We supply floor-care appliances to a large appliance maker, which renews our contract every year.
Its range lacks a compact robot vacuum cleaner for flats with hard floors, and we need one designed.

1. Volume: 100,000 a year, one model.
2. It passes under furniture that stands 80 mm clear, and is no wider than 350 mm over everything. Mass: 1.5 kg at most, cloth included.
3. It crosses open floor at 0.15 m/s or faster. It gets away from walls and furniture by itself, also on a damp floor with friction of 0.4. No map, dock or remote control.
4. It must not drive down stairs.
5. It clears a path at least 280 mm wide and reaches dust along skirting boards.
6. Suction with the inlet sealed: 1,000 Pa.
7. It holds at least 0.35 litre or 0.1 kg of dust, and is emptied without tools.
8. It runs for 90 minutes on a charge. The rating label is agreed: 3.7 V, 4.4 W mean.
9. It charges within six hours through USB Type-C from a 5 V, 0.5 A port.
10. It pulls our loop-backed microfibre cloth, 3 mm thick, which drags with up to 0.5 N.
11. With the dust container out, the 5.6 mm child's test finger of IEC 61032 must not reach the fan.
12. The owner can change the battery with an ordinary screwdriver.
13. Battery, motors, bearings and connectors are common sizes, so that we can change their source between contracts.

The maker has toolmaking, plastic and rubber moulding, presswork, turning, milling, die cutting, board assembly and hand assembly lines, with outside suppliers for castings, springs, headed parts, motors, batteries and fasteners.

---

**What the label and the floor allow**

1. **One 18650 cell.** 4.4 W for 1.5 h is 6.6 Wh. One cell of 3.7 V and 1.8 Ah would hold 6.66 Wh, with almost nothing to spare, so I take one of 2.2 Ah, which holds 8.14 Wh. I expect about 3.2 W for the fan and 0.9 W for drive and electronics.

2. **Mass and pull.** I budget 1.3 kg, or 12.8 N. The driven wheel stands 164 mm ahead of two rear rollers and should carry about 5.3 N. With friction of 0.4 it can pull 0.4 × 5.3 = 2.1 N. Whatever turns the robot away from a wall must act below that.

3. **Suction by air and side brushes only.** A driven roller brush at the inlet would take about 1 W at 10 mN m and 1,000 rpm. Only 0.3 W is left.

**Getting away from a wall with one motor**

4. **A swivelling turret, not two driven wheels.** Two driven wheels would steer better, but they need a second motor and gear train and a sprung bumper with switches. Here one motor drives one wheel in a turret, and the drive's own torque turns the turret when the robot is blocked.

5. **The motor stays in the frame.** After each bump the turret runs on round the same way, so leads to a motor inside it would wind up. A vertical shaft through the turret's neck drives a 15:45 bevel pair on the axle. No wire enters the turret.

6. **The trip torque.** The wheels stand 19 mm either side of the swivel. The right one is driven and the left one runs loose, so the pair can swivel without scrubbing. A pull F turns the turret with 19F, and the pinion adds a third of the wheel's torque: 25.3F in all. An acetal spring finger, 2.1 × 6.2 mm in section, rests on a fixed post and should hold 32 mN m. That is 32 / 25.3 = 1.3 N, well under the tyre's 2.1 N. At 2.4 mm it would hold 32 × (2.4 / 2.1)³ = 48 mN m and trip only at 1.9 N, which is too much for a worn tyre. Without the finger the turret would turn on open floor too.

7. **Slowing the swing.** An 80-tooth ring on the turret turns a 20-tooth rotary damper, which gives the robot time to roll clear.

**From 6,900 rpm to walking pace**

8. **Ratio.** A 260-size motor gives 0.9 mN m at 6,900 rpm. Spur stages of 14:40, 18:56 and 22:58 give 23.4:1, and the bevel pair makes it 70.3:1. The wheel turns at 98 rpm, and a 38 mm tyre then rolls at 0.195 m/s.

9. **Torque.** At 70 % efficiency the wheel side gets 0.9 × 70.3 × 0.7 = 44 mN m. The brushes take 15 of it, which leaves 29. Tripping the finger needs 32 × 3/4 = 24 at the wheel, so the motor must give (24 + 15) / (70.3 × 0.7) = 0.79 mN m. It stalls at 4.

10. **Gears.** Acetal runs against PA6 in each reduction. At stall the bevel teeth see about 182 mN m / 11.6 mm = 16 N. Over a 4 mm face and a mean module of 0.52, with a form factor of 0.29, that is about 26 MPa in the acetal pinion. An MR148 ball bearing carries the turret's neck.

**Sweeping past the body**

11. **Two side brushes on the same motor.** They stand at x = ±95.5 and sweep a radius of 60, so the path is 311 mm and the bristles pass the 290 mm body by 10.5 mm on each side. The 71 mm between them faces a throat 61.5 mm long. Separate brush motors would add two motors and their wiring. Instead, a second 58-tooth gear reverses one output, and round belts at 2:1 turn the brushes at 147 rpm, both sweeping inward at the front. A tangled brush makes its belt slip.

**Air inside 70 mm of height**

12. **The fan lies under the rear of the bin.** The 60 mm impeller is bell-shaped, so its blades run round the top of the motor's mount instead of above it. The bin's floor steps up over the fan from 22 to 50 mm.

13. **Suction falls short.** The tips run at 33 m/s, and ½ρu² is 665 Pa. After leakage I expect 430 to 530 Pa. Even without leakage, 1,000 Pa needs about 41 m/s, and fan power rises with the cube: the motor's rated 3.7 W × 1.84 = 6.8 W, which is over the label. I keep the run time. The throat's 8 cm² should see about 2.3 m/s, enough for dust, hair and fluff but not coarse grit.

14. **Dust.** The bin's deep part is about 84 cm² × 40 mm and its shelf 88 cm² × 12 mm. Less chimney, filter and finger hollows, that is about 0.4 litre. A rubber flap over the inlet keeps dust in, and two foam gaskets seal the bin.

**Cloth, stairs and supply**

15. **Cloth.** Hook tapes stand 2.5 mm above the floor, so a 3 mm cloth is pressed onto it.

16. **Stairs.** Five infrared sensors look down near the rim. The front pair is 48 mm ahead of the axle, a quarter of a second at full speed. At an edge the drive reverses for one second.

17. **Leads.** Those from the rear run round the rim in clips, clear of the belts, to keyed plugs at the board's side edges.

**Making**

- Case, doors, bin, fan housing, turret cap, brush hubs, button and brackets: ABS, injection moulded. The case's floor and top are 3 mm and most inner walls about 2 mm, with draft. Several snap barbs have windows behind them so that the mould can form them without slides.
- Turret carrier, thrust plate, wheel hubs, spindles, pulleys, rollers and gearbox cover: acetal, moulded, because they slide or spring.
- Motor pinion, second cluster gear and bevel pinion: acetal. First cluster gear, output gears and crown wheel: PA6.
- Impeller: PP, for low mass. Light pipe: PC. Tyres: TPE, stretched over crowned rims.
- Axle, shafts and gear pins: headed steel.
- Felt, flap and gaskets: die cut.
- Bought: motors, cell and its protection module, bearing, damper, belts, tufts, sensors, hook tapes, connectors, switch, clips and screws.

**Assembly and service**

1. Fit rollers, mop plate, cell tray, door, nozzle and sensors to the base.
2. Build axle and shaft into the turret, then the motor, turret, damper and gears into the gearbox. Close it, add pulleys and clips, and screw it over its well.
3. Strap in the cell. Fit spindles, towers, brush pulleys and belts.
4. Screw in the fan unit, its cover and the exhaust hood.
5. Fit the board and plug in the leads. Close the shell with six screws, upside down so that the button stays in its hole.
6. Add tapes, bin, lid and brushes.

To empty the bin, the owner pinches two catches, lifts off the lid, lifts out the bin and unclips its cover. To change the cell, a nail opens the door and one screw frees the tray.

**Check against the brief**

- Volume: moulding, heading and die cutting suit 100,000 a year; the assembly line's pace is to be tested.
- Height and width: met, 70 mm under the 80 mm and 311 mm over the bristles against 350.
- Mass: to be weighed with the cloth; the budget is 1.3 kg of the 1.5 allowed.
- Speed: met against 0.15 m/s, with 0.195 m/s at the motor's rated load and 3.7 V, and about 0.16 at 3.2 V. Even with the cloth, open floor asks only (9 + 13) × 3/4 + 15 = 32 of the rated 44 mN m, so it runs faster than that.
- Leaving walls at friction 0.4: to be tested. By the sums it works by 2.1 − 1.3 = 0.8 N when new. Once the tyre has crept, its load may fall to 4.5 N and its pull to 1.8 N, which still leaves 0.5 N; a 2.4 mm finger would need 1.9 N and keep the robot at the wall. Tyre and finger need testing together. The price of the thinner finger is that the turret also swings sooner at a door sill.
- Stairs: to be tested. In reverse the finger leaves its post and only the damper slows the turret. Past 90° of swing the wheel would push toward the edge again, so the swing in that second must be worked out first; if it is too wide, the reversal must be shorter or the damper stiffer.
- Path: to be tested; 311 mm against 280, and past the body's sides. Two strips of (71 − 61.5) / 2 = 4.75 mm beside the throat are left to the air alone; if dust stays there, the brushes must reach further in.
- Suction: missed, about half of 1,000 Pa. Will the buyer accept that, or a higher label, a second cell and a longer charge? Even from 530 Pa, the fan would need 3.7 × (1,000 / 530)^1.5 = 9.6 W, and 9.6 + 0.9 = 10.5 W for 1.5 h takes 4.3 Ah: more than one 18650 holds, and 8.6 h at the 0.5 A below.
- Dust: met, about 0.4 litre against 0.35, without tools.
- Run time: 8.14 / 4.4 = 1.85 h on a new cell, so it can lose nearly a fifth of its capacity before it falls short. With 1.8 Ah the margin would be 1 %, and gone as soon as the cell aged. Both motors at their rated 3.7 and 1.3 W would cut the time to 8.14 / 5 = 1.6 h. It is to be tested. They would also exceed the label's 4.4 W; I expect 3.2 + 0.9 = 4.1 W, and if the measured mean is over the label, the impeller needs lower blades.
- Charging: 2.2 Ah at 0.4 A would be 5.5 h, which leaves too little time for the taper. The charger is therefore a switching one: 2.5 W × 0.85 / 4.2 V = 0.5 A, or 4.4 h plus the taper; to be tested.
- Cloth: 0.5 N adds 13 mN m at the turret to about 9 when running free, under the finger's 32. A start in 0.5 s would add 1.5 kg × 0.195 / 0.5 × 25.3 = 15 and trip it, so the controller takes 2 s to reach full speed forward, which adds 4. Straight running with a wet cloth is to be tested.
- Test finger: met, the guard's gaps are 3.7 mm and the finger 5.6 mm.
- Battery change: one screw frees the tray, and the spare is a pack of cell, protection module and socket. At 73.4 mm it is longer than the 72.4 mm bay and must be tipped out, so this is to be tested; if it catches, the bay must be longer.
- Common sizes: met for cell, motor cans, bearing and connectors; a second source for the motor windings is to be confirmed.
- Damper: it turns four times as fast as the turret, probably above 200 rpm in a swing. Such dampers are usually rated far lower, so its maker must confirm this, or it needs a larger gear or another type.

I won't release the model that follows before the finger has freed the robot from a wall on a damp floor, the cell has run and charged in time, the sensors have kept the robot off the stairs and the buyer has answered on suction.

design.py (build123d, millimetres) builds the pieces and their assembly, and ends with product, the parts list, where each made piece names the folder of its shop programs. Its other words: bodies: what moves as one, the first standing still; joins: how the copies of a body hold; joints: a tree, each at 0 in the pose drawn; after: joints that move first; holds_by: the pair that keeps a setting, or hand, or load; stops: copies that meet at the end of a range; couples: gears, screws, belts and cables; followers: pushed along until they touch; rolls: how it runs on the floor; cables: drawn only; order: each copy with the way it comes from, and how far; show: about six seconds of the product at work; comes_out: pulls right out; along: threaded on before the wire is fixed; in_place: wound, tied or threaded where it sits; limbs: a latch, tab or flap that bends as part of its piece; yearly: how many are made in a year; spec: the ratings, loads, sizes and flows of such a product; drives: what moves each axis; tools: tool points with their payload. Part 1 of 3:

FILE: design.py
"""Slim robot vacuum cleaner with a bump-and-go turret, two side brushes and a lift-out bin.

The robot stands on the floor, z = 0, with the turret toward +y.
"""
from math import acos, asin, atan2, copysign, cos, degrees, dist, pi, radians, sin, tan

from build123d import *


# ---- Moulding and fastening
WALL, INNER_WALL, RIB, RIB_HEIGHT = 3, 2, 1.6, 5
DRAFT, RIB_DRAFT = 1, 0.6
RUN, SLIP, GRIP = 0.2, 0.2, 0.1  # running play, play of a pilot, interference of a press fit
LEAD_IN = 0.3
SCREW_D, SCREW_L, SCREW_PILOT, SCREW_HOLE, SCREW_BOSS = 2.2, 6.5, 1.7, 2.5, 4.6
BIG_SCREW_D, BIG_SCREW_L, BIG_PILOT, BIG_HOLE, BIG_BOSS = 2.9, 9.5, 2.3, 3.2, 6.2
HOOK_W, HOOK_ROOT, HOOK_TIP, BARB, HOOK_LEAD, HOOK_GAP = 6, 1.3, 1, 0.8, 3, 0.1
HOOK_RAMP = BARB - 2 * HOOK_GAP  # how far a releasing barb's 45 degree ramp reaches past its catch
KNURL_GRIP, FINE_PLAY = 0.03, 0.15  # a seat under a knurl, whose crests bite deeper; play on a pin or hexagon

# ---- Body
BODY_R, HEIGHT = 145, 70
BASE_Z, EDGE_R = 10, 2
FLOOR_Z = BASE_Z + WALL
SEAM_Z, LAP, RIM_R, LAP_R, SHOULDER_R = 22, 3, 142.3, 143.6, 5
CEILING_Z = HEIGHT - WALL
WELL_D = 6.5
CASE_SCREWS = [(s * x, y) for x, y in ((44.6, 124), (115.3, 8.6), (59.5, -113)) for s in (1, -1)]
WELL_TOP_Z, POST_Z, WELL_BOSS_D = 41.5, 44, 10.6
SENSOR_HOLE, SENSOR_PITCH = 3, 4
SENSORS = [(65.3, 121.3), (98.6, -93), (-65.3, 121.3), (-98.6, -93), (0, -140)]
SENSOR_L, SENSOR_W, SENSOR_H = 8.6, 3.8, 5
GRILLE_R, GRILLE_FROM, GRILLE_TO, GRILLE_DEPTH = 131, 7.5, 24, 2  # a ramp that is this deep at the rim
SLOT_X, SLOT_PITCH, SLOT_COUNT, SLOT_RADII, SLOT_WIDTHS = 21.3, 6.1, 6, (133.5, 137.5, 141.5), (1.5, 2.6)
HOOD_SCREWS = [(s * x, -119.5) for x in (15.5, 37) for s in (1, -1)]
HOOD_SCREW_SINK = 1.4
FLOOR_RIBS = [((s * 88, y0), (s * x1, y1)) for y0, x1, y1 in ((-12, 122, -12), (-60, 112, -60), (58, 108, 72)) for s in (1, -1)]
WIRE_R, WIRE_Z, WIRE_CLIP_ANGLES, WIRE_CLIP_GAP = 132, 15, (-20, 2, 24), 6.4
LEAD_D, LEAD_RUN = 1.1, 7  # motor leads, and their straight run from a motor through its wire grip
CELL_LEAD_D, CELL_CLIP = 1.5, Rot(0, 0, 133) * Pos(135)  # AWG 22

# ---- Rollers
ROLLER_X, ROLLER_Y, ROLLER_D, ROLLER_W, STUB_D, STUB_SPAN = 78.2, -91, 24, 8, 3, 21.6
ROLLER_Z = ROLLER_D / 2
ROLLERS = [(ROLLER_X, ROLLER_Y), (-ROLLER_X, ROLLER_Y)]
SURROUND_W, SURROUND_L, SURROUND_Z, SURROUND_SLOPE, SURROUND_TRIM_R = 30.4, 40.2, 6, 24, 137.4
POCKET_W, POCKET_L, CROSS_L, CROSS_W = 11, 30.5, 22, 6
POCKET_R, CROSS_Z, STUB_SHOULDER_D = 15.5, 9, 4
SEAT_NECK, SEAT_BARB_Z, SEAT_TOP_Z, SEAT_W, SEAT_T = 2.3, 10.5, 18, 2.2, 1.1  # spring fingers that keep the stubs in
SEAT_END, SEAT_WINDOW = STUB_SPAN / 2, (POCKET_W / 2 + INNER_WALL, CROSS_L / 2 + 1, STUB_D + RUN + 4 * SEAT_T)  # window round them: from, to and width

# ---- Mop plate and hook tapes
MOP_W, MOP_NARROW, MOP_FRONT, MOP_STEP, MOP_REAR, MOP_Z, MOP_NOTCH_R = 209, 117, -33.3, -68.5, -108.5, 4, 12  # the hooks press a 3 mm cloth on the floor
OVAL_L, OVAL_W, OVAL_Y = 40, 24, -72
TAPE_W, TAPE_T, TAPE_PITCH, LONG_TAPE, SHORT_TAPE, LONG_TAPE_Y, SHORT_TAPE_Y = 16.3, 1.5, 2.05, 202, 113.5, -45, -98.3
MOP_HOOKS = [Location((s * x, y, 0), (0, 0, 90 - 90 * s)) for x, y in ((94, LONG_TAPE_Y), (54.8, SHORT_TAPE_Y)) for s in (1, -1)]
MOP_CATCH_Z = 18.5

# ---- Inlet
INLET_Y, INLET_L, INLET_W, LIP_Z, THROAT_L, THROAT_W, KEY_X, KEY_W = 15.3, 90, 38.6, 3.5, 61.5, 13.6, 25, 6
INLET_NOTCH_D, INLET_NOTCHES = 2, [(33.5, -17.7), (-33.5, -17.7)]
FLANGE_Z = 17
NOZZLE_SCREWS = [(x, -23.5) for x in (-24, 0, 24)]  # from the inlet's middle

# ---- Battery bay, in its own slanted frame
BAY = Location((-54.9, 73.8, 0), (0, 0, 25))
DOOR_W, DOOR_L, DOOR_BULGE, DOOR_SEAM, SCOOP_L, SCOOP_W = 23, 74.6, 12.3, 0.25, 22, 2
DOOR_T, BAY_W, BAY_L, BAY_Z, DOOR_CATCH_Z, CELL_STOP_T = 1.8, 20, 72.4, 19, 23, 1.3
CELL_D, CELL_L, PROTECTOR_L, CELL_Z = 18.6, 65.2, 3.8, 27  # IEC 18650 cell, with a protection module on its end
DOOR_GATE_ROOM = 0.15  # the seam is this much wider at the door's ends, for the gate's scar
DOOR_HOOKS = [Pos(DOOR_W / 2 - 0.2, -8), Pos(DOOR_W / 2 - 0.2, 23), Location((-21, 0, 0), (0, 0, 180))]
STRAP_Y, STRAP_W, STRAP_SPAN = 10, 16, 31
TRAY_Z, TRAY_T, TRAY_W, TAB_W, TAB_REACH, TAB_YS = 14, 2.2, 12, 6.4, 2, (-22, STRAP_Y)
TRAY_SHIFT, CRADLE_YS = TAB_REACH + SLIP, (*TAB_YS, 27)

# ---- Turret, about its swivel axis
TURRET_Y, TURRET_WELL_D, TURRET_D, TURRET_FLAT_D, TURRET_Z, TURRET_RIM_Z, HUMP_R = 73, 69, 67.6, 41, 7.5, 13.5, 16
WHEEL_D, WHEEL_W, WHEEL_X, TREAD_RIBS, TREAD_DEPTH = 37, 11, 19, 40, 1  # the tyre as moulded; it grows to about 38 on its rim
AXLE_Z = WHEEL_D / 2
WHEEL_SLOT_W, WHEEL_SLOT_L = 12, 40
TYRE_BORE, SHAFT_D, AXLE_L = 29.7, 3, 56
CROWN_GATE_ROOM = 0.8  # the crown wheel's hub is this short at its free end, for the gate's scar
DRIVE_RIM_D, IDLE_RIM_D = 31.5, 30.5  # the larger rim stretches its tyre further, so the drive wheel carries the turret's load
DRUM_W, DRUM_R, CARRIER_Z, AXLE_COLLAR_D = 22.2, 14.3, 36.2, 4.2
NECK_D, BEARING_D, BEARING_W, BEARING_RINGS, BEARING_Z, BEARING_GRIP = 8, 14, 4, (9.4, 12.4), 37.9, 0.06  # MR148 ball bearing
THRUST_W, THRUST_T, THRUST_PEG_D, THRUST_PEGS = 24, 1.2, 2.4, [(0, 11), (0, -11)]
RING_TEETH, RING_Z, RING_W, RING_BORE = 80, 38.2, 1.7, 35.4
FINGER_R, FINGER_W, FINGER_Z, FINGER_TOP_Z, FINGER_SPAN, SPOKE_W = 28.2, 2.1, 31.7, 37.9, 65, 5
NOSE_R, NOSE_ANGLE, NOSE_LAND, NOSE_FLANKS, STOP_D, STOP_R = 32.3, 238, 0.4, (50, 40), 3, 32.1  # leading flank, then trailing
# The post stands where the nose's leading flank meets it with the turret straight ahead.
STOP_ANGLE = NOSE_ANGLE + NOSE_FLANKS[0] - degrees(acos((STOP_D / 2 + NOSE_R * cos(radians(NOSE_FLANKS[0]))) / STOP_R))
DAMPER_TEETH, DAMPER_ANGLE, DAMPER_D, DAMPER_Z, DAMPER_T, DAMPER_PITCH = 20, 200, 12, 47.5, 1.5, 18
TURRET_SCREWS, DRIVER_HOLE = [(0, 24), (0, -24)], 5.5
BEVEL_MODULE, BEVEL_PINION, BEVEL_CROWN, BEVEL_FACE = 0.6, 15, 45, 0.28  # face as a share of the cone's length

# ---- Gearbox, about the swivel axis
MODULE, PRESSURE_ANGLE, BACKLASH, GEAR_W = 0.5, 20, 0.1, 3
MOTOR_TEETH, FIRST_TEETH, SECOND_TEETH, OUTPUT_TEETH = 14, (40, 18), (56, 22), 58  # wheel, then pinion
SECOND_X = MODULE * (OUTPUT_TEETH + SECOND_TEETH[1]) / 2
FIRST_X = SECOND_X + MODULE * (SECOND_TEETH[0] + FIRST_TEETH[1]) / 2
MOTOR_X = FIRST_X + MODULE * (FIRST_TEETH[0] + MOTOR_TEETH) / 2
GEARBOX_Z, LOW_Z, HIGH_Z, COVER_Z, COVER_T, CHAMBER_R = 40.5, 43, 46.6, 50.5, 1.8, 16
END_PLAY, PIN_D, PIN_L, PIN_COLLAR = 0.15, 2, 12, (3.4, 0.6)  # collars: diameter and thickness
SHAFT_COLLAR, SQUARE, SQUARE_PLAY, JOURNAL_D = (5, 0.9), 2.2, 0.1, 5.5
CLIP_GROOVE, CLIP_D, CLIP_T, CLIP_PLAY = 1.5, 4, 0.4, 0.1  # DIN 6799 retaining washer 1.5
DAMPER = Rot(0, 0, DAMPER_ANGLE) * Pos(MODULE * (RING_TEETH + DAMPER_TEETH) / 2)
MOUNT_R, MOUNT_ANGLES = 41.5, (35, 150, 310)
COVER_SCREWS = [(10.5, 20.5), (-14, -14.5), (50, 20), (50, -20)]
LEGS, LEG_Z, LEG_D, LEG_WELL_D = [(9.5, 56), (-9.5, 56)], 24, 8.4, 5.4  # under the board's front edge
APRON = [(28, 10), (21.5, 61.5), (-21.5, 61.5), (-28, 10)]
MOTOR_D, MOTOR_L, MOTOR_BOSS_D, MOTOR_BOSS, MOTOR_SHAFT_D, MOTOR_SHAFT, MOTOR_PITCH = 24, 27, 6, 1.6, 2, 6.5, 17  # 260 can
TERMINAL = (MOTOR_D / 2 + 2.5, 3, 1 - MOTOR_L)

# ---- Side brushes and their belts
BRUSH_X, BRUSH_Y, BRUSH_R, BRUSH_ANGLES = 95.5, 33, 60, (38, 25)
BRUSHES = [(BRUSH_X, BRUSH_Y), (-BRUSH_X, BRUSH_Y)]
HUB_D, HUB_FACE_D, HUB_Z, HUB_TOP_Z, TUFTS, TUFT_SPREAD, TUFT_APEX = 35, 25, 2, 9.4, 6, 22, -13
HUB_CAP_T, TUFT_ROOT_R, TUFT_T, BRISTLES, BRISTLE_D = 1.4, 9, 1.2, 21, 0.5
HEX_AF, SPINDLE_D, COLLAR_D, COLLAR_Z, TOWER_Z = 5, 7, 12, 15, 17
PRONG_L, PRONG_CATCH, PRONG_BARB, PRONG_SLOT, PRONG_SLOT_L, BARB_ROOM_D = 5.6, 3.4, 0.4, 1.2, 11, 7.2
WELD_R, TOWER_SCREWS = 7.6, [(0, 13), (0, -13)]
BELT_D, BELT_Z, PULLEY_W, DRIVE_PULLEY_D, BRUSH_PULLEY_D = 1.5, 54.6, 4, 14, 28  # pulleys over the cord's middle
PULLEY_Z = COVER_Z + COVER_T + RUN
CLIP_Z = BELT_Z + PULLEY_W / 2 + CLIP_PLAY / 2
CLIP_SEAT, SQUARE_TOP_Z = (CLIP_GROOVE, CLIP_Z, CLIP_Z + CLIP_T + CLIP_PLAY), CLIP_Z - 0.3  # the groove: diameter, from and to
SHAFT_TOP_Z = CLIP_SEAT[2] + 0.55
BELT_SPAN = dist((0, TURRET_Y), BRUSHES[0])
COUNTER_R = MODULE * OUTPUT_TEETH
# The counter shaft stands as far from the left brush as the main shaft does from the right: both belts are alike.
COUNTER_ANGLE = degrees(atan2(BRUSH_Y - TURRET_Y, -BRUSH_X) + 2 * pi - acos(COUNTER_R / 2 / BELT_SPAN))
COUNTER = (COUNTER_R * cos(radians(COUNTER_ANGLE)), COUNTER_R * sin(radians(COUNTER_ANGLE)))

# ---- Fan, about its axis
FAN_Y, FAN_MOTOR_Z, FOOT_Z, FOOT_R, FOOT_ANGLES, PILOT_H = -72, 42, 17.5, 34, (90, 210, 330), 0.8  # the feet's screws stand outside the impeller
IMPELLER_D, IMPELLER_Z, IMPELLER_WALL, BELL_R, BLADES, BLADE_SWEEP = 60, 38.6, 1.4, 15.4, 15, 38
BLADE_H, GUSSET_Z = 3.4, 31.5  # the blades' height sets the motor's load
SPIRAL_R, SPIRAL_STEP, TONGUE_X, OUTLET_Y, VOLUTE_Z = 48.5, 3, 20, -43, 34
CONE_R, CROWN_R, CROWN_Z, EYE_R, GUARD_Z = 37.5, 30.5, 44.5, 23, 52.5
GUARD_RINGS, GUARD_GAP, GUARD_BAR = 3, 3.7, 1.2  # keeps out the 5.6 child's finger of IEC 61032
FAN_SCREWS = [(-47, 8), (52.5, 8), (-32, -32.5), (53.4, -17)]
FAN_WIRE_Y = -4.5
HOOD_FRONT, HOOD_CORNER, HOOD_FLARE, HOOD_R = FAN_Y + OUTLET_Y - 0.1, 53.8, 16, 141.7

# ---- Bin and lid
BIN_FRONT, BIN_SIDE, BIN_STEP, BIN_WING, BIN_NOSE, BIN_NOSE_W, BIN_CORNER_R, BIN_REAR_R = 30, 77, -46, -58, -111, 22, 32, 20
BIN_Z, SHELF_Z, BIN_TOP_Z, BIN_SCOOP_R, CHIMNEY_Z, LUG_Z = 22, 50, 64, 54.5, 38, 50
BIN_SEATS = [(s * x, y) for x, y in ((58, 6), (64, -38)) for s in (1, -1)]
CLIP_Y, CLIP_W, CLIP_BARB, GRIP_Y, FLAP_T, PEG_D, FLAP_PEGS = -20, 16, 1, -18, 0.5, 3, [(-16, -11.5), (16, -11.5)]
OUTLET_D, FILTER_D, FELT_D, FRAME_T, FELT_T, GASKET_T, GASKET_W = 51, 62, 66, 3, 1, 3, 7  # the felt overhangs its frame and seals on the collar
NIB_Z, NIB_H, NIB_SPAN, NIB_ARM, NIB_ARM_T, NIB_ANGLES = 1.2, 0.75, 6, 24, 1.2, (15, 135, 255)  # three sprung nibs hold the filter; spans in degrees
FLAP_L, FLAP_FRONT, FLAP_REAR, FLAP_CORNER = THROAT_L + 4, THROAT_W / 2 + 1.8, FLAP_PEGS[0][1] - 4.6, 7
INLET_GASKET = [(THROAT_L + grow, THROAT_W + grow) for grow in (8, -1)]  # outside and hole
GASKET_SQUEEZE = 1.2  # soft open-cell foam; the lid's play gives 0.2 of it back
DUCT_Z = BIN_Z - GASKET_T + GASKET_SQUEEZE
BIN_GAP, BIN_WELL_Z, BIN_WELL_WALL = 3, 21.5, 2.5
BIN_GUIDES = [Pos(s * 25, BIN_FRONT + 2.3) * Rot(0, 0, 90) for s in (1, -1)] + [Pos(s * (BIN_SIDE + 2.3), y) for s in (1, -1) for y in (-6, -34)]
LID_R, LID_HALF, LID_FRONT, LID_T, LID_SEAM, SKIRT_Z = 124, 108, 43, 2.8, 0.4, 65
LID_LIFT, BIN_LIFT = 110, 55
DECK_Z = SKIRT_Z - 0.3
CATCH_W, CATCH_SPAN, CATCH_FOOT_Z, CATCH_Z, CATCH_BARB, CATCH_T, CATCH_OPENS = 24, 7, 47, 58.5, 0.8, 1.45, 7
HOLLOW_L, CATCH_LIP_W, CATCH_LIP = 16.5, 10, 1.5  # a fingertip sinks into the hollow, under the tab's lip
CATCHES = [Pos(0, -LID_R - LID_SEAM), Location((0, LID_FRONT + LID_SEAM, 0), (0, 0, 180))]  # on the shell's ledges, +y toward the lid

# ---- Board, from its own origin under the button
BOARD_Y, BOARD_Z, BOARD_T, BOARD_HALF, BOARD_REAR, BOARD_FRONT, BOARD_CORNER = 112, 58.2, 1.6, 39, -30, 28.2, 9
BOARD_TOP = BOARD_Z + BOARD_T
BOARD_SCREWS = [(17, 18), (-17, 18), (23, -24), (-9.5, -26.5)]  # their posts stand outside both belts
BOARD_HOLE, LAMP_Y, PIPE_D, BUTTON_D, BUTTON_TRAVEL, SWITCH_W, SWITCH_BODY, SWITCH_H = 2.5, 14, 3, 16, 0.3, 6, 3.5, 5
FLANGE_T, BUTTON_PLAY = 1.2, 0.6  # the play keeps the shell from holding the switch down
FLANGE_UNDER_Z = CEILING_Z - FLANGE_T
USB_OPENING, USB_Z = (13.6, 7.6), BOARD_TOP + 1.6  # clears a USB Type-C plug's 12.35 x 6.5 overmould
# Side-entry sockets: plug's width, pitch, length, depth, height, and how far the plug stands out. JST XH, Molex Micro-Fit 3.0, JST SH
MOTOR_SOCKET, CELL_SOCKET, SENSOR_SOCKET = (5.7, 2.5, 7.4, 7, 6.1, 2.3), (9.9, 3, 12.7, 9.9, 4.4, 6.5), (3.8, 1, 5, 4.25, 2.9, 2.3)
# Side of the board and place along it
MOTOR_PORTS, CELL_PORT, SENSOR_PORTS = [(1, -25), (1, -16.4)], (-1, -4.5), [(1, 5.4), (1, -1.6), (-1, 6.4), (-1, -15.2), (1, -8.6)]
SOCKET_X, PLUG_GRIP, CELL_PEG_D, CELL_PEG_BACK = BOARD_HALF - 0.8, 0.04, 3, 4.6  # the cell's socket has a peg behind its mouth

FOOT = (Align.CENTER, Align.CENTER, Align.MIN)


# ---- Features that mouldings share
def polar(r, angle):
    return r * cos(radians(angle)), r * sin(radians(angle))


def stadium(length, width, turn=0):
    with BuildSketch() as outline:
        SlotOverall(length, width, rotation=turn)
    return outline.sketch


def oblong(length, width, corner=0):
    with BuildSketch() as outline:
        RectangleRounded(length, width, corner) if corner else Rectangle(length, width)
    return outline.sketch


def section(points, plane=Plane.XZ):
    with BuildSketch(plane) as outline:
        with BuildLine():
            Polyline(*points, close=True)
        make_face()
    return outline.sketch


def drafted(outline, z0, z1, angle=RIB_DRAFT):
    """The outline at height z0, drawn to z1 and narrowing on its way."""
    with BuildPart() as body:
        extrude(Pos(0, 0, z0) * outline, z1 - z0, dir=(0, 0, 1))
        if angle:
            sides = [f for f in body.faces() if abs(f.normal_at().Z) < 0.5]
            draft(sides, Plane((0, 0, z0), z_dir=(0, 0, z1 - z0)), angle)
    return body.part


def pad(outline, z0, z1, angle=RIB_DRAFT):
    add(drafted(outline, z0, z1, angle))


def pocket(outline, z0, z1, angle=RIB_DRAFT):
    add(drafted(outline, z0, z1, angle), mode=Mode.SUBTRACT)


def turned(points, mode=Mode.ADD):
    """A profile of radii and heights, revolved about z."""
    add(revolve(section(points), Axis.Z, mode=Mode.PRIVATE), mode=mode)


def boss(d, z0, z1, angle=RIB_DRAFT, mode=Mode.ADD):
    turned([(0, z0), (d / 2, z0), (d / 2 - abs(z1 - z0) * tan(radians(angle)), z1), (0, z1)], mode)


def bore(d, z0, z1, angle=0, lead=0):
    """A cored hole from its mouth at z0, with a lead-in."""
    mouth = [(d / 2 + lead, z0), (d / 2, z0 + copysign(lead, z1 - z0))] if lead else [(d / 2, z0)]
    turned([(0, z0), *mouth, (d / 2 - abs(z1 - z0) * tan(radians(angle)), z1), (0, z1)], Mode.SUBTRACT)


def screw_boss(z0, z1, depth, d=SCREW_BOSS, pilot=SCREW_PILOT):
    boss(d + 2 * abs(z1 - z0) * tan(radians(RIB_DRAFT)), z0, z1)
    bore(pilot + GRIP, z1, z1 - copysign(depth, z1 - z0), RIB_DRAFT, LEAD_IN)


def barrel(radius, length, z):
    """A drum that lies along x at height z."""
    with BuildPart() as drum:
        with Locations((0, 0, z)):
            Cylinder(radius, length, rotation=(0, 90, 0))
    return drum.part


def snap_hook(root, catch, lets_go=False, width=HOOK_W, barb=BARB):
    """A spring arm from height root, whose barb points to +x and catches at height catch: square, or with a ramp that lets go."""
    way = copysign(1, catch - root)
    crest = catch + way * HOOK_RAMP * lets_go
    foot, tip = crest - way * barb * lets_go, crest + way * HOOK_LEAD
    with BuildPart() as hook:
        extrude(section([(-HOOK_ROOT - 0.1, root), (0, root), (0, foot), (barb, crest), (barb, crest + way * 0.5), (-0.2, tip), (-HOOK_TIP, tip)]), width, both=True)
        add(drafted(oblong(10, width), root, tip), mode=Mode.INTERSECT)
    return hook.part


def hook_slot():
    return Pos(HOOK_GAP - 1.1) * oblong(2.2, HOOK_W + 0.6)


def hook_catch(top):
    """The rib on the base's floor that a barb catches on, and the slot beside it."""
    pad(Pos(HOOK_GAP + 1) * oblong(1.8, HOOK_W + 2), FLOOR_Z, top)
    pocket(hook_slot(), top, BASE_Z, 0)


def wire_grip(motor_z):
    """A slotted rib beside a motor that keeps both leads from working on their solder joints."""
    x, y, z = TERMINAL
    pad(Pos(x + LEAD_RUN - 2) * oblong(RIB, 2 * y + 5), FLOOR_Z, motor_z + z + 2.5)
    for side in (1, -1):
        pocket(Pos(x + LEAD_RUN - 2, side * y) * oblong(2 * RIB, LEAD_D + 0.1), motor_z + z - 0.7, motor_z + z + 2.5, -DRAFT)


def window_outline(width=HOOK_W):
    """The opening through which the mould forms a barb's catch face."""
    return Pos(0.85) * oblong(2.1, width + 0.4)


def stub_seat():
    """Two spring fingers that hang from a roller's hump, with a barb under the stub on its +x side."""
    inner, neck, end = (STUB_D + RUN) / 2, SEAT_NECK / 2, SEAT_END
    outer, lean = inner + SEAT_T, (SEAT_TOP_Z - CROSS_Z) * tan(radians(RIB_DRAFT))
    profile = [(inner + lean, SEAT_TOP_Z), (inner, SEAT_BARB_Z + 0.7), (neck, SEAT_BARB_Z + 0.2), (neck, SEAT_BARB_Z - 0.2), (inner + 0.2, CROSS_Z), (outer + lean, CROSS_Z), (outer, SEAT_TOP_Z)]
    side = [(SEAT_WINDOW[0] - 1, SEAT_TOP_Z), (end - lean, SEAT_TOP_Z), (end, CROSS_Z), (end - SEAT_W + lean, CROSS_Z), (end - SEAT_W, SEAT_TOP_Z - RIB), (SEAT_WINDOW[0] - 1, SEAT_TOP_Z - RIB)]
    with BuildPart() as seat:
        extrude(section(profile, Plane.YZ), CROSS_L, both=True)
        extrude(section(side), CROSS_W, both=True, mode=Mode.INTERSECT)
        mirror(about=Plane.XZ)
    return seat.part


def seat_window():
    near, far, width = SEAT_WINDOW
    return Pos((near + far) / 2) * oblong(far - near, width)


def sensor_place(x, y):
    return Location((x, y, 0), (0, 0, degrees(atan2(y, x)) - 90))


# ---- Outlines
def surround_outline(side):
    with BuildSketch() as outline:
        with Locations((side * ROLLER_X, ROLLER_Y)):
            SlotOverall(SURROUND_L, SURROUND_W, rotation=90)
        Circle(SURROUND_TRIM_R, mode=Mode.INTERSECT)
    return outline.sketch


def grille_recess():
    """Two sectors of the floor that rise toward the rim."""
    with BuildPart() as recess:
        with BuildSketch():
            Polygon((0, 0), polar(2 * BODY_R, GRILLE_FROM - 90), polar(2 * BODY_R, GRILLE_TO - 90), align=None)
            mirror(about=Plane.YZ)
        extrude(amount=FLOOR_Z)
        turned([(GRILLE_R, BASE_Z), (BODY_R, BASE_Z), (BODY_R, BASE_Z + GRILLE_DEPTH)], Mode.INTERSECT)
    return recess.part


def grille_slots():
    """Slots that step wider toward the rim."""
    with BuildSketch() as outline:
        for k in range(SLOT_COUNT):
            x = SLOT_X + k * SLOT_PITCH
            ys = [-(r * r - x * x) ** 0.5 for r in SLOT_RADII]
            for width, y in zip(SLOT_WIDTHS, ys):
                with Locations((x + SLOT_WIDTHS[1] / 2, y)):
                    Rectangle(width, y - ys[2], align=(Align.MAX, Align.MAX))
        mirror(about=Plane.YZ)
    return outline.sketch


def door_outline(grow=0):
    x, y = DOOR_W / 2 + grow, DOOR_L / 2 + grow
    flank = (-x - DOOR_BULGE / 2, 0.46 * y)
    with BuildSketch() as outline:
        with BuildLine():
            Polyline((-x, y), (x, y), (x, -y), (-x, -y))
            lower = TangentArc((-x, -y), (flank[0], -flank[1]), tangent=(0, 1))
            upper = TangentArc((-x, y), flank, tangent=(0, -1))
            ThreePointArc(lower @ 1, (-x - DOOR_BULGE, 0), upper @ 1)
        make_face()
    return outline.sketch


def scoop_strip():
    """Where a nail gets under the door's bulge."""
    return Pos(-DOOR_W) * oblong(DOOR_W, SCOOP_L)


def tray_ear(grow=0, shift=0):
    reach = STRAP_SPAN / 2 + shift
    return Pos(-reach / 2, STRAP_Y) * stadium(reach + TAB_W + 2 * grow, TAB_W + 2 * grow)


def tab_notch(y):
    return Pos(BAY_W / 2 + 1.2, y) * oblong(2.6, TAB_W + 2 * SLIP)


def mop_outline(inset=0):
    wide, narrow = MOP_W / 2 - inset, MOP_NARROW / 2 - inset
    half = [(narrow, MOP_REAR + inset), (narrow, MOP_STEP + inset), (wide, MOP_STEP + inset), (wide, MOP_FRONT - inset)]
    with BuildSketch() as outline:
        Polygon(*half, *[(-x, y) for x, y in half[::-1]], align=None)
        corners = outline.vertices()
        notches = [v for v in corners if abs(abs(v.X) - narrow) + abs(v.Y - MOP_STEP - inset) < 0.01]
        fillet([v for v in corners if v not in notches], 3 - inset)
        fillet([v for v in outline.vertices() if abs(abs(v.X) - narrow) + abs(v.Y - MOP_STEP - inset) < 0.01], MOP_NOTCH_R + inset)
    return outline.sketch


def oval(grow=0):
    with BuildSketch() as outline:
        with Locations((0, OVAL_Y)):
            Ellipse(OVAL_L / 2 + grow, OVAL_W / 2 + grow)
    return outline.sketch


def spiral_outline(grow=0, outlet=OUTLET_Y):
    """The fan housing: four arcs that open clockwise from the tongue to a straight outlet."""
    h, r = SPIRAL_STEP / 2, SPIRAL_R + grow
    first = r - 3 * SPIRAL_STEP
    with BuildSketch() as outline:
        with BuildLine():
            start = CenterArc((h, -h), r, 0, 90)
            CenterArc((h, h), r - SPIRAL_STEP, 90, 90)
            CenterArc((-h, h), r - 2 * SPIRAL_STEP, 180, 90)
            end = CenterArc((-h, -h), first, 270, degrees(asin((TONGUE_X - grow + h) / first)))
            Polyline(end @ 1, (TONGUE_X - grow, outlet), (r + h, outlet), start @ 0)
        make_face()
        fillet(outline.vertices().sort_by_distance(end @ 1)[0], 0.8)
    return outline.sketch


def bin_outline(grow=0):
    half = [(BIN_NOSE_W, BIN_NOSE), (BIN_SIDE, BIN_WING), (BIN_SIDE, BIN_FRONT)]
    with BuildSketch() as outline:
        Polygon(*half, *[(-x, y) for x, y in half[::-1]], align=None)
        fillet(outline.vertices().group_by(Axis.Y)[-1], BIN_CORNER_R)
        fillet([v for v in outline.vertices() if v.Y < BIN_WING + 0.01], BIN_REAR_R)
        if grow:
            offset(amount=grow)
    return outline.sketch


def step_outline(grow=0):
    """Where the bin's floor steps up over the fan."""
    with BuildSketch() as outline:
        with Locations((0, BIN_STEP + grow)):
            Rectangle(2 * BODY_R, BODY_R, align=(Align.CENTER, Align.MAX))
        with Locations((0, FAN_Y)):
            Circle(BIN_SCOOP_R + grow)
        fillet([v for v in outline.vertices() if abs(v.X) < BIN_SIDE], 6 - grow)
    return outline.sketch


def lid_outline(grow=0):
    with BuildSketch() as outline:
        Circle(LID_R + grow)
        with Locations((0, LID_FRONT + grow)):
            Rectangle(2 * (LID_HALF + grow), 2 * BODY_R, align=(Align.CENTER, Align.MAX), mode=Mode.INTERSECT)
        fillet([v for v in outline.vertices() if v.Y < 0 and abs(v.X) > LID_HALF / 2], 60 + grow)
    return outline.sketch


def hollow_outline(reach, grow=0):
    """A finger hollow beside the lid, from its round end to y = reach."""
    with BuildSketch() as outline:
        with Locations((0, reach)):
            Rectangle(CATCH_W + 1.5 + 2 * grow, reach + HOLLOW_L + grow, align=(Align.CENTER, Align.MAX))
        fillet(outline.vertices().group_by(Axis.Y)[0], 9 + grow)
    return outline.sketch


def chamber_outline(grow=0):
    """The gear chamber: one arm to the motor, one to the counter shaft."""
    with BuildSketch() as outline:
        for length, angle in ((MOTOR_X, 0), (COUNTER_R, COUNTER_ANGLE)):
            with Locations(polar(length / 2, angle)):
                SlotCenterToCenter(length, 2 * (CHAMBER_R + grow), rotation=angle)
    return outline.sketch


def eared(body, ears, radius, toward):
    """An outline with a round ear at each screw, tied in toward a point."""
    with BuildSketch() as outline:
        add(body)
        for ear in ears:
            way = (Vector(toward(ear)) - Vector(ear)).normalized()
            SlotCenterPoint(Vector(ear) + way * radius, ear, 2 * radius)
    return outline.sketch


def disc(d, hole=0):
    with BuildSketch() as outline:
        Circle(d / 2)
        if hole:
            Circle(hole / 2, mode=Mode.SUBTRACT)
    return outline.sketch


def sector(radius, start, end):
    with BuildSketch() as outline:
        with BuildLine():
            rim = CenterArc((0, 0), radius, start, end - start)
            Polyline(rim @ 1, (0, 0), rim @ 0)
        make_face()
    return outline.sketch


def hexagon(across):
    with BuildSketch() as outline:
        RegularPolygon(across / 2, 6, major_radius=False)
    return outline.sketch


def gear_outline(teeth, module=MODULE):
    pitch, alpha = module * teeth / 2, radians(PRESSURE_ANGLE)
    base, root, tip = pitch * cos(alpha), pitch - 1.25 * module, pitch + 0.95 * module
    involute = lambda a: tan(a) - a
    half = lambda r: degrees((pi * module / 2 - BACKLASH / 2) / (2 * pitch) + involute(alpha) - involute(acos(min(base / r, 1))))
    foot, step = max(base, root), 360 / teeth
    with BuildLine() as tooth:
        for s in (-1, 1):
            ThreePointArc(*[polar(r, s * half(r)) for r in (foot, pitch, tip)])
            if foot > root:
                Line(polar(root, s * half(root)), polar(foot, s * half(foot)))
        Line(polar(tip, -half(tip)), polar(tip, half(tip)))
        Line(polar(root, half(root)), polar(root, step - half(root)))
    with BuildSketch() as outline:
        add(Face(Wire([edge.rotate(Axis.Z, k * step) for k in range(teeth) for edge in tooth.edges()])))
    return outline.sketch


# ---- Housing
def make_base():
    lean = tan(radians(DRAFT))
    with BuildPart() as base:
        # Tray with the inner half of the lap joint
        turned([(0, BASE_Z), (BODY_R - (SEAM_Z - BASE_Z) * lean, BASE_Z), (BODY_R, SEAM_Z), (LAP_R, SEAM_Z), (LAP_R - 0.1, SEAM_Z + LAP - 0.8), (LAP_R - 0.5, SEAM_Z + LAP), (RIM_R + 0.2, SEAM_Z + LAP), (RIM_R, FLOOR_Z), (0, FLOOR_Z)])
        fillet(base.edges().filter_by(GeomType.CIRCLE).sort_by(Axis.Z)[0], EDGE_R)

        # Roller surrounds and humps; the stubs run in the humps' walls
        for side in (1, -1):
            pad(surround_outline(side), BASE_Z, SURROUND_Z, SURROUND_SLOPE)
        with Locations(*ROLLERS):
            hump = drafted(stadium(POCKET_L + 2 * INNER_WALL, POCKET_W + 2 * INNER_WALL, 90), FLOOR_Z, 2 * POCKET_R, DRAFT)
            add(hump & barrel(POCKET_R + INNER_WALL, CROSS_L, BASE_Z))
            pocket(stadium(POCKET_L, POCKET_W, 90), SURROUND_Z, BASE_Z, DRAFT)
            add(drafted(stadium(POCKET_L, POCKET_W, 90), SURROUND_Z, 2 * POCKET_R, DRAFT) & barrel(POCKET_R, CROSS_L, BASE_Z), mode=Mode.SUBTRACT)
            pocket(oblong(CROSS_L, CROSS_W), SURROUND_Z, CROSS_Z, 0)
            pocket(oblong(CROSS_L, STUB_D + RUN), CROSS_Z, ROLLER_Z, 0)
            add(barrel((STUB_D + RUN) / 2, CROSS_L, ROLLER_Z), mode=Mode.SUBTRACT)
            with PolarLocations(0, 2):
                pocket(seat_window(), FLOOR_Z, CROSS_Z)
                add(stub_seat())
            with GridLocations(POCKET_W + 2 * INNER_WALL + 3.6, 17, 2, 2):
                pocket(stadium(7, 3, 90), FLOOR_Z, SURROUND_Z + 2.5, DRAFT)  # coring

        # Turret well, with the bosses of the drive unit and room for its motor
        with Locations((0, TURRET_Y)):
            boss(TURRET_WELL_D + 2 * INNER_WALL, FLOOR_Z, GEARBOX_Z)
            for angle in MOUNT_ANGLES:
                pad(Rot(0, 0, angle) * Pos(MOUNT_R - 3.5) * oblong(5, RIB + 0.4), FLOOR_Z, GEARBOX_Z - 2)
            with Locations(*[polar(MOUNT_R, a) for a in MOUNT_ANGLES]):
                screw_boss(FLOOR_Z, GEARBOX_Z, 25, 2 * BIG_SCREW_D, BIG_PILOT)
            bore(TURRET_WELL_D, BASE_Z, GEARBOX_Z, RIB_DRAFT)
            with Locations(*LEGS):
                screw_boss(FLOOR_Z, LEG_Z, 9.5, SCREW_BOSS + 0.8)
            with Locations((MOTOR_X, 0)):
                bore(11, FLOOR_Z, GEARBOX_Z - MOTOR_L - MOTOR_BOSS - 0.6)
                wire_grip(GEARBOX_Z)

        # Inlet opening with its collar and key notches
        with Locations((0, INLET_Y)):
            pad(stadium(INLET_L + 2 * INNER_WALL + 0.4, INLET_W + 2 * INNER_WALL + 0.4), FLOOR_Z, FLANGE_Z)
            with Locations(*NOZZLE_SCREWS):
                screw_boss(FLOOR_Z, FLANGE_Z, 5.4)
            pocket(stadium(INLET_L + 0.3, INLET_W + 0.3), FLANGE_Z, BASE_Z, DRAFT)
            with Locations((KEY_X, -INLET_W / 2), (-KEY_X, -INLET_W / 2)):
                pocket(oblong(KEY_W + 0.8, 2), FLANGE_Z, BASE_Z, DRAFT)
            with Locations(*INLET_NOTCHES):
                bore(INLET_NOTCH_D, FLANGE_Z, BASE_Z, RIB_DRAFT)

        # Battery bay, with the scoop beside the door and the seats of the cell's tray
        with Locations(BAY):
            tray_top = TRAY_Z + TRAY_T
            pad(oblong(BAY_W + 3.6, BAY_L + 3.6, 1), FLOOR_Z, BAY_Z)
            pad(tray_ear(SLIP + RIB, TRAY_SHIFT), FLOOR_Z, tray_top + INNER_WALL)
            with Locations((STRAP_SPAN / 2, STRAP_Y)):
                screw_boss(FLOOR_Z, CELL_Z, 14)
            with Locations((-STRAP_SPAN / 2, STRAP_Y)):
                screw_boss(FLOOR_Z, CELL_Z, 5.1)
                bore(SCREW_PILOT + GRIP, tray_top, tray_top + 4.9, RIB_DRAFT, LEAD_IN)
            pocket(door_outline(DOOR_SEAM), BASE_Z, BASE_Z + DOOR_T, 0)
            pocket(Pos(-SCOOP_W) * door_outline() & scoop_strip(), BASE_Z, BASE_Z + DOOR_T, 0)
            pocket(oblong(BAY_W + 0.2, BAY_L), BASE_Z, BAY_Z)
            pocket(tray_ear(SLIP, TRAY_SHIFT), tray_top, BASE_Z, -RIB_DRAFT)
            for y in TAB_YS:
                pocket(tab_notch(y), TRAY_Z, BAY_Z, -RIB_DRAFT)
            with Locations(*DOOR_HOOKS):
                hook_catch(DOOR_CATCH_Z)
            with Locations(*[(s * (CELL_SOCKET[2] + RIB + SLIP) / 2, BAY_L / 2 + 2.4) for s in (1, -1)]):
                pad(oblong(RIB, 4), FLOOR_Z, CELL_Z + 4)  # fork that keeps the cell's socket upright

        # Brush bearings and tower bosses
        with Locations(*BRUSHES):
            boss(COLLAR_D + 0.6, FLOOR_Z, COLLAR_Z - END_PLAY, 0)
            bore(SPINDLE_D + RUN, COLLAR_Z - END_PLAY, BASE_Z, lead=LEAD_IN)
            with Locations(*TOWER_SCREWS):
                screw_boss(FLOOR_Z, TOWER_Z, 5.3)

        # Spiral fan housing
        with Locations((0, FAN_Y)):
            add(drafted(spiral_outline(INNER_WALL + 0.2), FLOOR_Z, VOLUTE_Z) - drafted(spiral_outline(outlet=OUTLET_Y - 5), VOLUTE_Z, FLOOR_Z))
            with Locations(*FAN_SCREWS):
                screw_boss(FLOOR_Z, VOLUTE_Z, 18)
            with Locations(*FAN_SCREWS[:2]):
                pad(disc(SCREW_BOSS, SCREW_HOLE), VOLUTE_Z, VOLUTE_Z + PILOT_H, 0)
            with Locations(*[polar(FOOT_R, a) for a in FOOT_ANGLES]):
                screw_boss(FLOOR_Z, FOOT_Z, 5.5)
            bore(11, FLOOR_Z, FLOOR_Z - 1)
            wire_grip(FAN_MOTOR_Z)
            pocket(Pos(SPIRAL_R + 2.5, FAN_WIRE_Y) * oblong(6, 4), VOLUTE_Z, VOLUTE_Z - 2.4, 0)

        # Seats of the bin, stiffening ribs and wire clips
        with Locations(*BIN_SEATS):
            pad(oblong(12, RIB), FLOOR_Z, BIN_Z)
        for a, b in FLOOR_RIBS:
            pad(Location((Vector(a) + Vector(b)) / 2, (0, 0, degrees(atan2(b[1] - a[1], b[0] - a[0])))) * oblong(dist(a, b), RIB), FLOOR_Z, FLOOR_Z + RIB_HEIGHT)
        with Locations(*[Rot(0, 0, 90 + s * (a - 90)) * Pos(WIRE_R + t * (WIRE_CLIP_GAP + RIB) / 2) for a in WIRE_CLIP_ANGLES for s in (1, -1) for t in (1, -1)]):
            pad(oblong(RIB, 4), FLOOR_Z, FLOOR_Z + 7)
        with Locations(*[CELL_CLIP * Pos(s * (CELL_LEAD_D + RIB) / 2) for s in (1, -1)]):
            pad(oblong(RIB, 4), FLOOR_Z, FLOOR_Z + 7)
        with Locations(*MOP_HOOKS):
            hook_catch(MOP_CATCH_Z)

        # Screw wells, each with a pilot for the shell's post
        with Locations(*CASE_SCREWS):
            boss(WELL_BOSS_D, FLOOR_Z, POST_Z + 1)
            bore(WELL_D, BASE_Z, WELL_TOP_Z, RIB_DRAFT)
            bore(BIG_HOLE, WELL_TOP_Z, POST_Z)
            bore(BIG_BOSS + 2 * SLIP, POST_Z + 1, POST_Z, lead=LEAD_IN)

        # Exhaust grilles, hood screws and sensor windows
        add(grille_recess(), mode=Mode.SUBTRACT)
        pocket(grille_slots(), BASE_Z, FLOOR_Z, 0)
        with Locations(*HOOD_SCREWS):
            bore(SCREW_BOSS, BASE_Z, BASE_Z + HOOD_SCREW_SINK)
            bore(SCREW_HOLE, BASE_Z, FLOOR_Z)
        with Locations(*[sensor_place(*at) for at in SENSORS]):
            with GridLocations(SENSOR_L + RIB + 2 * SLIP, 0, 2, 1):
                pad(oblong(RIB, SENSOR_W - 1.6), FLOOR_Z, FLOOR_Z + 2.5, 0)
            with GridLocations(SENSOR_PITCH, 0, 2, 1):
                bore(SENSOR_HOLE, BASE_Z, FLOOR_Z)
    return base.part


def usb_opening(length=10):
    with BuildPart() as opening:
        with BuildSketch(Plane((0, RIM_R - 3, USB_Z), x_dir=(-1, 0, 0), z_dir=(0, 1, 0))):
            RectangleRounded(*USB_OPENING, 2.5)
        extrude(amount=length, taper=-DRAFT)
    return opening.part


def make_top_shell():
    lean, under = tan(radians(DRAFT)), DECK_Z - WALL
    outer, inner = BODY_R - (HEIGHT - SEAM_Z) * lean, RIM_R - (CEILING_Z - SEAM_Z - LAP) * lean
    with BuildPart() as shell:
        turned([(0, HEIGHT), (outer, HEIGHT), (BODY_R, SEAM_Z), (LAP_R + 0.5, SEAM_Z), (LAP_R + 0.15, SEAM_Z + 0.6), (LAP_R + 0.05, SEAM_Z + LAP + 0.2), (RIM_R, SEAM_Z + LAP + 0.2), (inner, CEILING_Z), (0, CEILING_Z)])
        rims = shell.edges().filter_by(GeomType.CIRCLE).sort_by(Axis.Z)
        fillet(rims[-1], SHOULDER_R)
        fillet(rims[-2], SHOULDER_R - WALL)

        # Posts for the case screws, and ribs under the top
        with Locations(*CASE_SCREWS):
            screw_boss(CEILING_Z, POST_Z, 21, BIG_BOSS, BIG_PILOT)
        with Locations(*[(s * x, y) for s in (1, -1) for x, y in ((84, 62), (78, 80))]):
            pad(oblong(66, RIB), CEILING_Z, CEILING_Z - 3.5)
        with Locations(*[(s * 123, y) for s in (1, -1) for y in (-35, -10, 24)]):
            pad(oblong(26, RIB), CEILING_Z, CEILING_Z - 4)

        # Deck under the lid, and the bin's well, which steps up over the fan
        pad(lid_outline(LID_SEAM + BIN_WELL_WALL), CEILING_Z, under, DRAFT)
        add(drafted(bin_outline(BIN_GAP + BIN_WELL_WALL), under, BIN_WELL_Z) - drafted(Pos(0, BIN_STEP - BODY_R / 2) * oblong(2 * BODY_R, BODY_R), BIN_WELL_Z, CROWN_Z, 5))
        with Locations(*[(s * (BIN_SIDE + 17), y) for s in (1, -1) for y in (-35, -10)]):
            pad(oblong(27, RIB), under, under - 8)
        with Locations(*CATCHES):
            pad(hollow_outline(INNER_WALL, INNER_WALL), CEILING_Z, CATCH_Z)
        pocket(lid_outline(LID_SEAM), HEIGHT, DECK_Z)
        pocket(bin_outline(BIN_GAP), DECK_Z, BIN_WELL_Z)
        with Locations(*BIN_GUIDES):
            pad(oblong(4.2, RIB + 0.6), BIN_WELL_Z, DECK_Z - 1)

        # Finger hollows, and the openings whose ledges hold the lid's catches
        with Locations(*CATCHES):
            opening = drafted(hollow_outline(CATCH_SPAN + 0.7), HEIGHT, CATCH_Z)
            add(opening - drafted(Pos(0, -HOLLOW_L) * oblong(2 * CATCH_W, 2 * HOLLOW_L), CATCH_Z, CATCH_Z + INNER_WALL, 0), mode=Mode.SUBTRACT)

        # Button, lamp and charging socket
        with Locations((0, BOARD_Y)):
            bore(BUTTON_D + 2 * SLIP, CEILING_Z, HEIGHT, lead=LEAD_IN)
            with Locations((0, LAMP_Y)):
                bore(PIPE_D, CEILING_Z, HEIGHT, lead=LEAD_IN)
        add(usb_opening(), mode=Mode.SUBTRACT)
    return shell.part


def catch_spring():
    """A hairpin spring under the lid's edge. Its outer leg is the finger tab."""
    tab, root, foot = FINE_PLAY, CATCH_SPAN, CATCH_FOOT_Z
    outside = [(root, HEIGHT), (root, SKIRT_Z), (root - 0.3, foot + 1.2), (root - 1.5, foot), (tab + 1.5, foot), (tab + 0.3, foot + 1.2), (tab, CATCH_Z), (tab + 0.15, HEIGHT)]
    inside = [(tab + CATCH_T - 0.1, HEIGHT), (tab + 0.3 + CATCH_T, foot + 1.9), (tab + 0.8 + CATCH_T, foot + CATCH_T), (root - 0.8 - CATCH_T, foot + CATCH_T), (root - 0.3 - CATCH_T, foot + 1.9), (root - CATCH_T + 0.05, HEIGHT)]
    barb = [(tab + 0.4, CATCH_Z), (tab, CATCH_Z), (-CATCH_BARB, CATCH_Z - 0.15), (-CATCH_BARB, CATCH_Z - 0.7), (tab + 0.4, CATCH_Z - 4)]
    lip = [(tab + 0.4, HEIGHT), (-CATCH_LIP, HEIGHT), (-CATCH_LIP, HEIGHT - 1), (tab + 0.4, HEIGHT - 1.8)]
    with BuildPart() as spring:
        extrude(section(barb, Plane.YZ), CATCH_W, both=True)
        pocket(oblong(CATCH_LIP_W + 1, 2 * CATCH_SPAN), foot, CATCH_Z)
        extrude(section(outside + inside, Plane.YZ), CATCH_W, both=True)
        extrude(section(lip, Plane.YZ), CATCH_LIP_W / 2, both=True)
        add(drafted(oblong(CATCH_W, 2 * BODY_R), SKIRT_Z, HEIGHT) + drafted(oblong(CATCH_W, 2 * BODY_R), SKIRT_Z, foot), mode=Mode.INTERSECT)
    return spring.part


def make_lid():
    """It lifts off when both catches are pinched."""
    under = HEIGHT - LID_T
    with BuildPart() as lid:
        pad(lid_outline(), SKIRT_Z, HEIGHT, DRAFT)
        pocket(lid_outline(-INNER_WALL), SKIRT_Z, under, 0)
        # Ribs that hold the bin down on its gaskets
        for y, length in ((INLET_Y, 2 * LID_HALF - 2), (BIN_STEP + 4, 2 * LID_HALF - 2), (FAN_Y - 18, 167)):
            pad(Pos(0, y) * oblong(length, RIB), under, BIN_TOP_Z + INNER_WALL, 0)
        with Locations(*CATCHES):
            pocket(Pos(0, CATCH_SPAN / 2 - 1) * oblong(CATCH_W + 2, CATCH_SPAN), SKIRT_Z, HEIGHT, -DRAFT)
            add(catch_spring())
    return lid.part


def make_battery_door():
    top = BASE_Z + DOOR_T
    with BuildPart() as door:
        pad(door_outline() & oblong(3 * DOOR_W, DOOR_L - 2 * DOOR_GATE_ROOM), BASE_Z, top, 0)
        pocket(scoop_strip() - Pos(SCOOP_W) * door_outline(), top, top - DOOR_T / 2, 0)  # undercut for a nail
        with Locations(*DOOR_HOOKS):
            add(snap_hook(top, DOOR_CATCH_Z, lets_go=True))
    return door.part


def make_cell_tray():
    """It carries the cell behind the door, on two tabs in the bay's wall and one screw from below."""
    top, room, tip = TRAY_Z + TRAY_T, CELL_L + PROTECTOR_L + 2 * SLIP, BAY_W / 2 + TAB_REACH
    with BuildPart() as tray:
        pad(oblong(TRAY_W, room + 2 * CELL_STOP_T), TRAY_Z, top, 0)
        pad(tray_ear(), TRAY_Z, top, 0)
        with Locations(*[(tip / 2, y) for y in TAB_YS]):
            pad(oblong(tip, TAB_W, 0.6), TRAY_Z, top, 0)
        with Locations(*[(0, y) for y in CRADLE_YS]):
            pad(oblong(TRAY_W, RIB), top, CELL_Z - CELL_D / 2 + 1.6)
        add(Rot(0, 0, 90) * barrel(CELL_D / 2, DOOR_L, CELL_Z), mode=Mode.SUBTRACT)
        with GridLocations(0, room + CELL_STOP_T, 1, 2):
            pad(oblong(TRAY_W, CELL_STOP_T), top, CELL_Z - 5.5)
        with Locations((-STRAP_SPAN / 2, STRAP_Y)):
            bore(SCREW_HOLE, TRAY_Z, top)
    return tray.part

def make_cell_strap():
    with BuildPart() as strap:
        add(Rot(0, 0, 90) * barrel(CELL_D / 2 + SLIP + INNER_WALL, STRAP_W + 2, 0))
        add(drafted(oblong(2 * STRAP_SPAN, STRAP_W), 0, CELL_D), mode=Mode.INTERSECT)
        pad(stadium(STRAP_SPAN + 7, 7), 0, INNER_WALL, 0)
        add(Rot(0, 0, 90) * barrel(CELL_D / 2 + SLIP, STRAP_W + 2, 0), mode=Mode.SUBTRACT)
        with GridLocations(STRAP_SPAN, 0, 2, 1):
            bore(SCREW_HOLE, 0, INNER_WALL)
    return strap.part


def make_mop_plate():
    top = MOP_Z + INNER_WALL
    with BuildPart() as plate:
        pad(mop_outline(), BASE_Z, MOP_Z, 3)
        fillet(plate.edges().group_by(Axis.Z)[0], 0.8)
        pocket(mop_outline(INNER_WALL), BASE_Z, top, DRAFT)
        loft([Pos(0, 0, top) * oval(INNER_WALL), Pos(0, 0, BASE_Z) * oval(INNER_WALL - 0.2)])
        for x, y, length in [(s * x, y, length) for s in (1, -1) for x, y, length in ((32, (MOP_FRONT + MOP_REAR) / 2, MOP_FRONT - MOP_REAR - 2), (78, (MOP_FRONT + MOP_STEP) / 2, MOP_FRONT - MOP_STEP - 2))]:
            pad(Pos(x, y) * oblong(RIB - 0.4, length), top, BASE_Z)
        loft([Pos(0, 0, MOP_Z) * oval(), Pos(0, 0, BASE_Z) * oval(-0.4)], mode=Mode.SUBTRACT)
        with Locations(*MOP_HOOKS):
            add(snap_hook(top, MOP_CATCH_Z))
            pocket(window_outline(), MOP_Z, MOP_CATCH_Z)
    return plate.part


def make_inlet_nozzle():
    length, width, lip, top = INLET_L - 0.6, INLET_W - 0.6, 2 * INNER_WALL, FLANGE_Z + INNER_WALL
    with BuildPart() as nozzle:
        loft([Pos(0, 0, LIP_Z) * stadium(THROAT_L + lip, THROAT_W + lip), Pos(0, 0, BASE_Z) * stadium(length, width)])
        pad(stadium(length, width), BASE_Z, FLANGE_Z, -DRAFT)
        with Locations((KEY_X, -width / 2), (-KEY_X, -width / 2)):
            pad(oblong(KEY_W, 1.8), FLANGE_Z, BASE_Z + 1, DRAFT)
        pad(stadium(length + 3, width + 3), FLANGE_Z, top, 0)
        pad(Pos(0, NOZZLE_SCREWS[0][1] + 2) * oblong(2 * NOZZLE_SCREWS[2][0] + 8, 11, 3), FLANGE_Z, top, 0)
        # Hollow between the cone and the duct
        pocket(stadium(length - 3.6, width - 3.6), BASE_Z + 1.2, top, -DRAFT)
        loft([Pos(0, 0, LIP_Z + 2.2) * stadium(THROAT_L + lip, THROAT_W + lip), Pos(0, 0, BASE_Z + 1.2) * stadium(length - 3.6, width - 3.6)], mode=Mode.SUBTRACT)
        pad(stadium(THROAT_L + lip + 0.4, THROAT_W + lip + 0.4), LIP_Z + 1, DUCT_Z)
        pocket(stadium(THROAT_L, THROAT_W), LIP_Z, DUCT_Z)
        with Locations(*NOZZLE_SCREWS):
            bore(SCREW_HOLE, FLANGE_Z, top)
    return nozzle.part


def make_roller():
    half, r, hub, shoulder = ROLLER_W / 2, ROLLER_D / 2, STUB_SHOULDER_D / 2, POCKET_W / 2 - RUN - 0.1
    with BuildPart() as roller:
        with BuildSketch(Plane.XZ):
            with BuildLine():
                Polyline((r - 2.6, half), (r - 3.2, half), (r - 3.3, 0.8), (hub + 0.1, 0.8), (hub, shoulder), (STUB_D / 2, shoulder), (STUB_D / 2, STUB_SPAN / 2 - LEAD_IN), (STUB_D / 2 - LEAD_IN, STUB_SPAN / 2), (0, STUB_SPAN / 2))
                mirror(about=Plane.XZ)
                ThreePointArc((r - 2.6, half), (r, 0), (r - 2.6, -half))
                Line((0, STUB_SPAN / 2), (0, -STUB_SPAN / 2))
            make_face()
        revolve(axis=Axis.Z)
    return roller.part


# ---- Turret
def wheel_slot(z0, z1):
    return drafted(oblong(WHEEL_SLOT_W, WHEEL_SLOT_L), z1, z0, -RIB_DRAFT)


def axle_bearings():
    """Half of each lies in the cap and half in the carrier; the one beside the crown wheel takes the axle's collar."""
    add(barrel((SHAFT_D + RUN) / 2, AXLE_L + 1, AXLE_Z), mode=Mode.SUBTRACT)
    add(Pos(WHEEL_X - WHEEL_SLOT_W / 2) * barrel((AXLE_COLLAR_D + RUN) / 2, WHEEL_W, AXLE_Z), mode=Mode.SUBTRACT)


def make_turret_cap():
    r, flat, top = TURRET_D / 2, TURRET_FLAT_D / 2, TURRET_Z + INNER_WALL
    with BuildPart() as cap:
        turned([(0, TURRET_Z), (flat, TURRET_Z), (r - 0.1, TURRET_RIM_Z), (r, AXLE_Z), (r - 1.7, AXLE_Z), (r - 1.8, TURRET_RIM_Z + 1.4), (flat - 0.4, top), (0, top)])
        # Hump round the crown wheel
        add(barrel(HUMP_R, 2 * WHEEL_X, AXLE_Z) & drafted(oblong(2 * WHEEL_X, 2 * HUMP_R), 0, TURRET_Z, 0))
        pad(oblong(2 * WHEEL_X, 2 * HUMP_R), TURRET_Z + 1, AXLE_Z)
        add(barrel(DRUM_R, 2 * WHEEL_X, AXLE_Z) & drafted(oblong(DRUM_W, 2 * HUMP_R), AXLE_Z, 0), mode=Mode.SUBTRACT)
        # Cheeks that carry the axle's ends, and screw bosses
        with GridLocations(2 * WHEEL_X + WHEEL_SLOT_W + 2, 0, 2, 1):
            pad(oblong(4, 10), TURRET_RIM_Z - 2, AXLE_Z)
        with Locations(*TURRET_SCREWS):
            screw_boss(top + 0.8, AXLE_Z + 1, 7)
        with GridLocations(2 * WHEEL_X, 0, 2, 1):
            add(wheel_slot(0, AXLE_Z), mode=Mode.SUBTRACT)
        axle_bearings()
    return cap.part


def make_turret_carrier():
    deck = AXLE_Z + INNER_WALL
    with BuildPart() as carrier:
        boss(TURRET_D, AXLE_Z, deck, 0)
        pad(oblong(2 * WHEEL_X - WHEEL_SLOT_W, 2 * DRUM_R + 2 * INNER_WALL + 0.6), deck, CARRIER_Z)
        with GridLocations(2 * WHEEL_X + WHEEL_SLOT_W + 5, 0, 2, 1):
            pad(oblong(5, 7), deck, deck + 1.6, 0)
        with Locations(*TURRET_SCREWS):
            boss(SCREW_BOSS + 4, deck, deck + 1, 0)
            bore(SCREW_BOSS + 2 * SLIP, AXLE_Z, AXLE_Z + 1, lead=LEAD_IN)
            bore(SCREW_HOLE, AXLE_Z, deck + 1)
        pocket(oblong(DRUM_W, 2 * DRUM_R + 0.6), AXLE_Z, CARRIER_Z - INNER_WALL)
        with GridLocations(2 * WHEEL_X, 0, 2, 1):
            pocket(oblong(WHEEL_SLOT_W, WHEEL_SLOT_L), AXLE_Z, deck, 0)
        axle_bearings()
        with Locations(*THRUST_PEGS):
            turned([(0, CARRIER_Z), (THRUST_PEG_D / 2, CARRIER_Z), (THRUST_PEG_D / 2, CARRIER_Z + INNER_WALL - LEAD_IN), (THRUST_PEG_D / 2 - LEAD_IN, CARRIER_Z + INNER_WALL), (0, CARRIER_Z + INNER_WALL)])
        # Neck: the ball bearing's seat outside, the main shaft's parallel bearing inside
        neck, r = LOW_Z - 0.4, (NECK_D + BEARING_GRIP) / 2
        turned([(0, CARRIER_Z), (r, CARRIER_Z), (r, neck - 0.7), (r - LEAD_IN, neck), (0, neck)])
        bore(SHAFT_D + FINE_PLAY, CARRIER_Z - INNER_WALL, neck, lead=LEAD_IN)
    return carrier.part


def finger_outline():
    """A spring finger that trails from a spoke and ends in a nose, whose tip lies on +x."""
    inner, outer, hub = FINGER_R - FINGER_W / 2, FINGER_R + FINGER_W / 2, RING_BORE / 2 - 2
    leading, trailing = ((NOSE_R - inner) / tan(radians(a)) for a in NOSE_FLANKS)
    spoke = FINGER_SPAN + degrees(SPOKE_W / 2 / FINGER_R)
    with BuildSketch() as outline:
        Polygon((inner, leading), (inner, -NOSE_LAND - trailing), (NOSE_R, -NOSE_LAND), (NOSE_R, 0), align=None)
        add(sector(outer, 0, spoke))
        add(sector(2 * NOSE_R, -6.5, spoke) - disc(2 * inner), mode=Mode.INTERSECT)
        with PolarLocations(hub, 1, spoke):
            Rectangle(outer - hub, SPOKE_W, align=(Align.MIN, Align.CENTER))
        fillet(outline.vertices().sort_by_distance(polar(inner, FINGER_SPAN))[0], 1)
    return outline.sketch
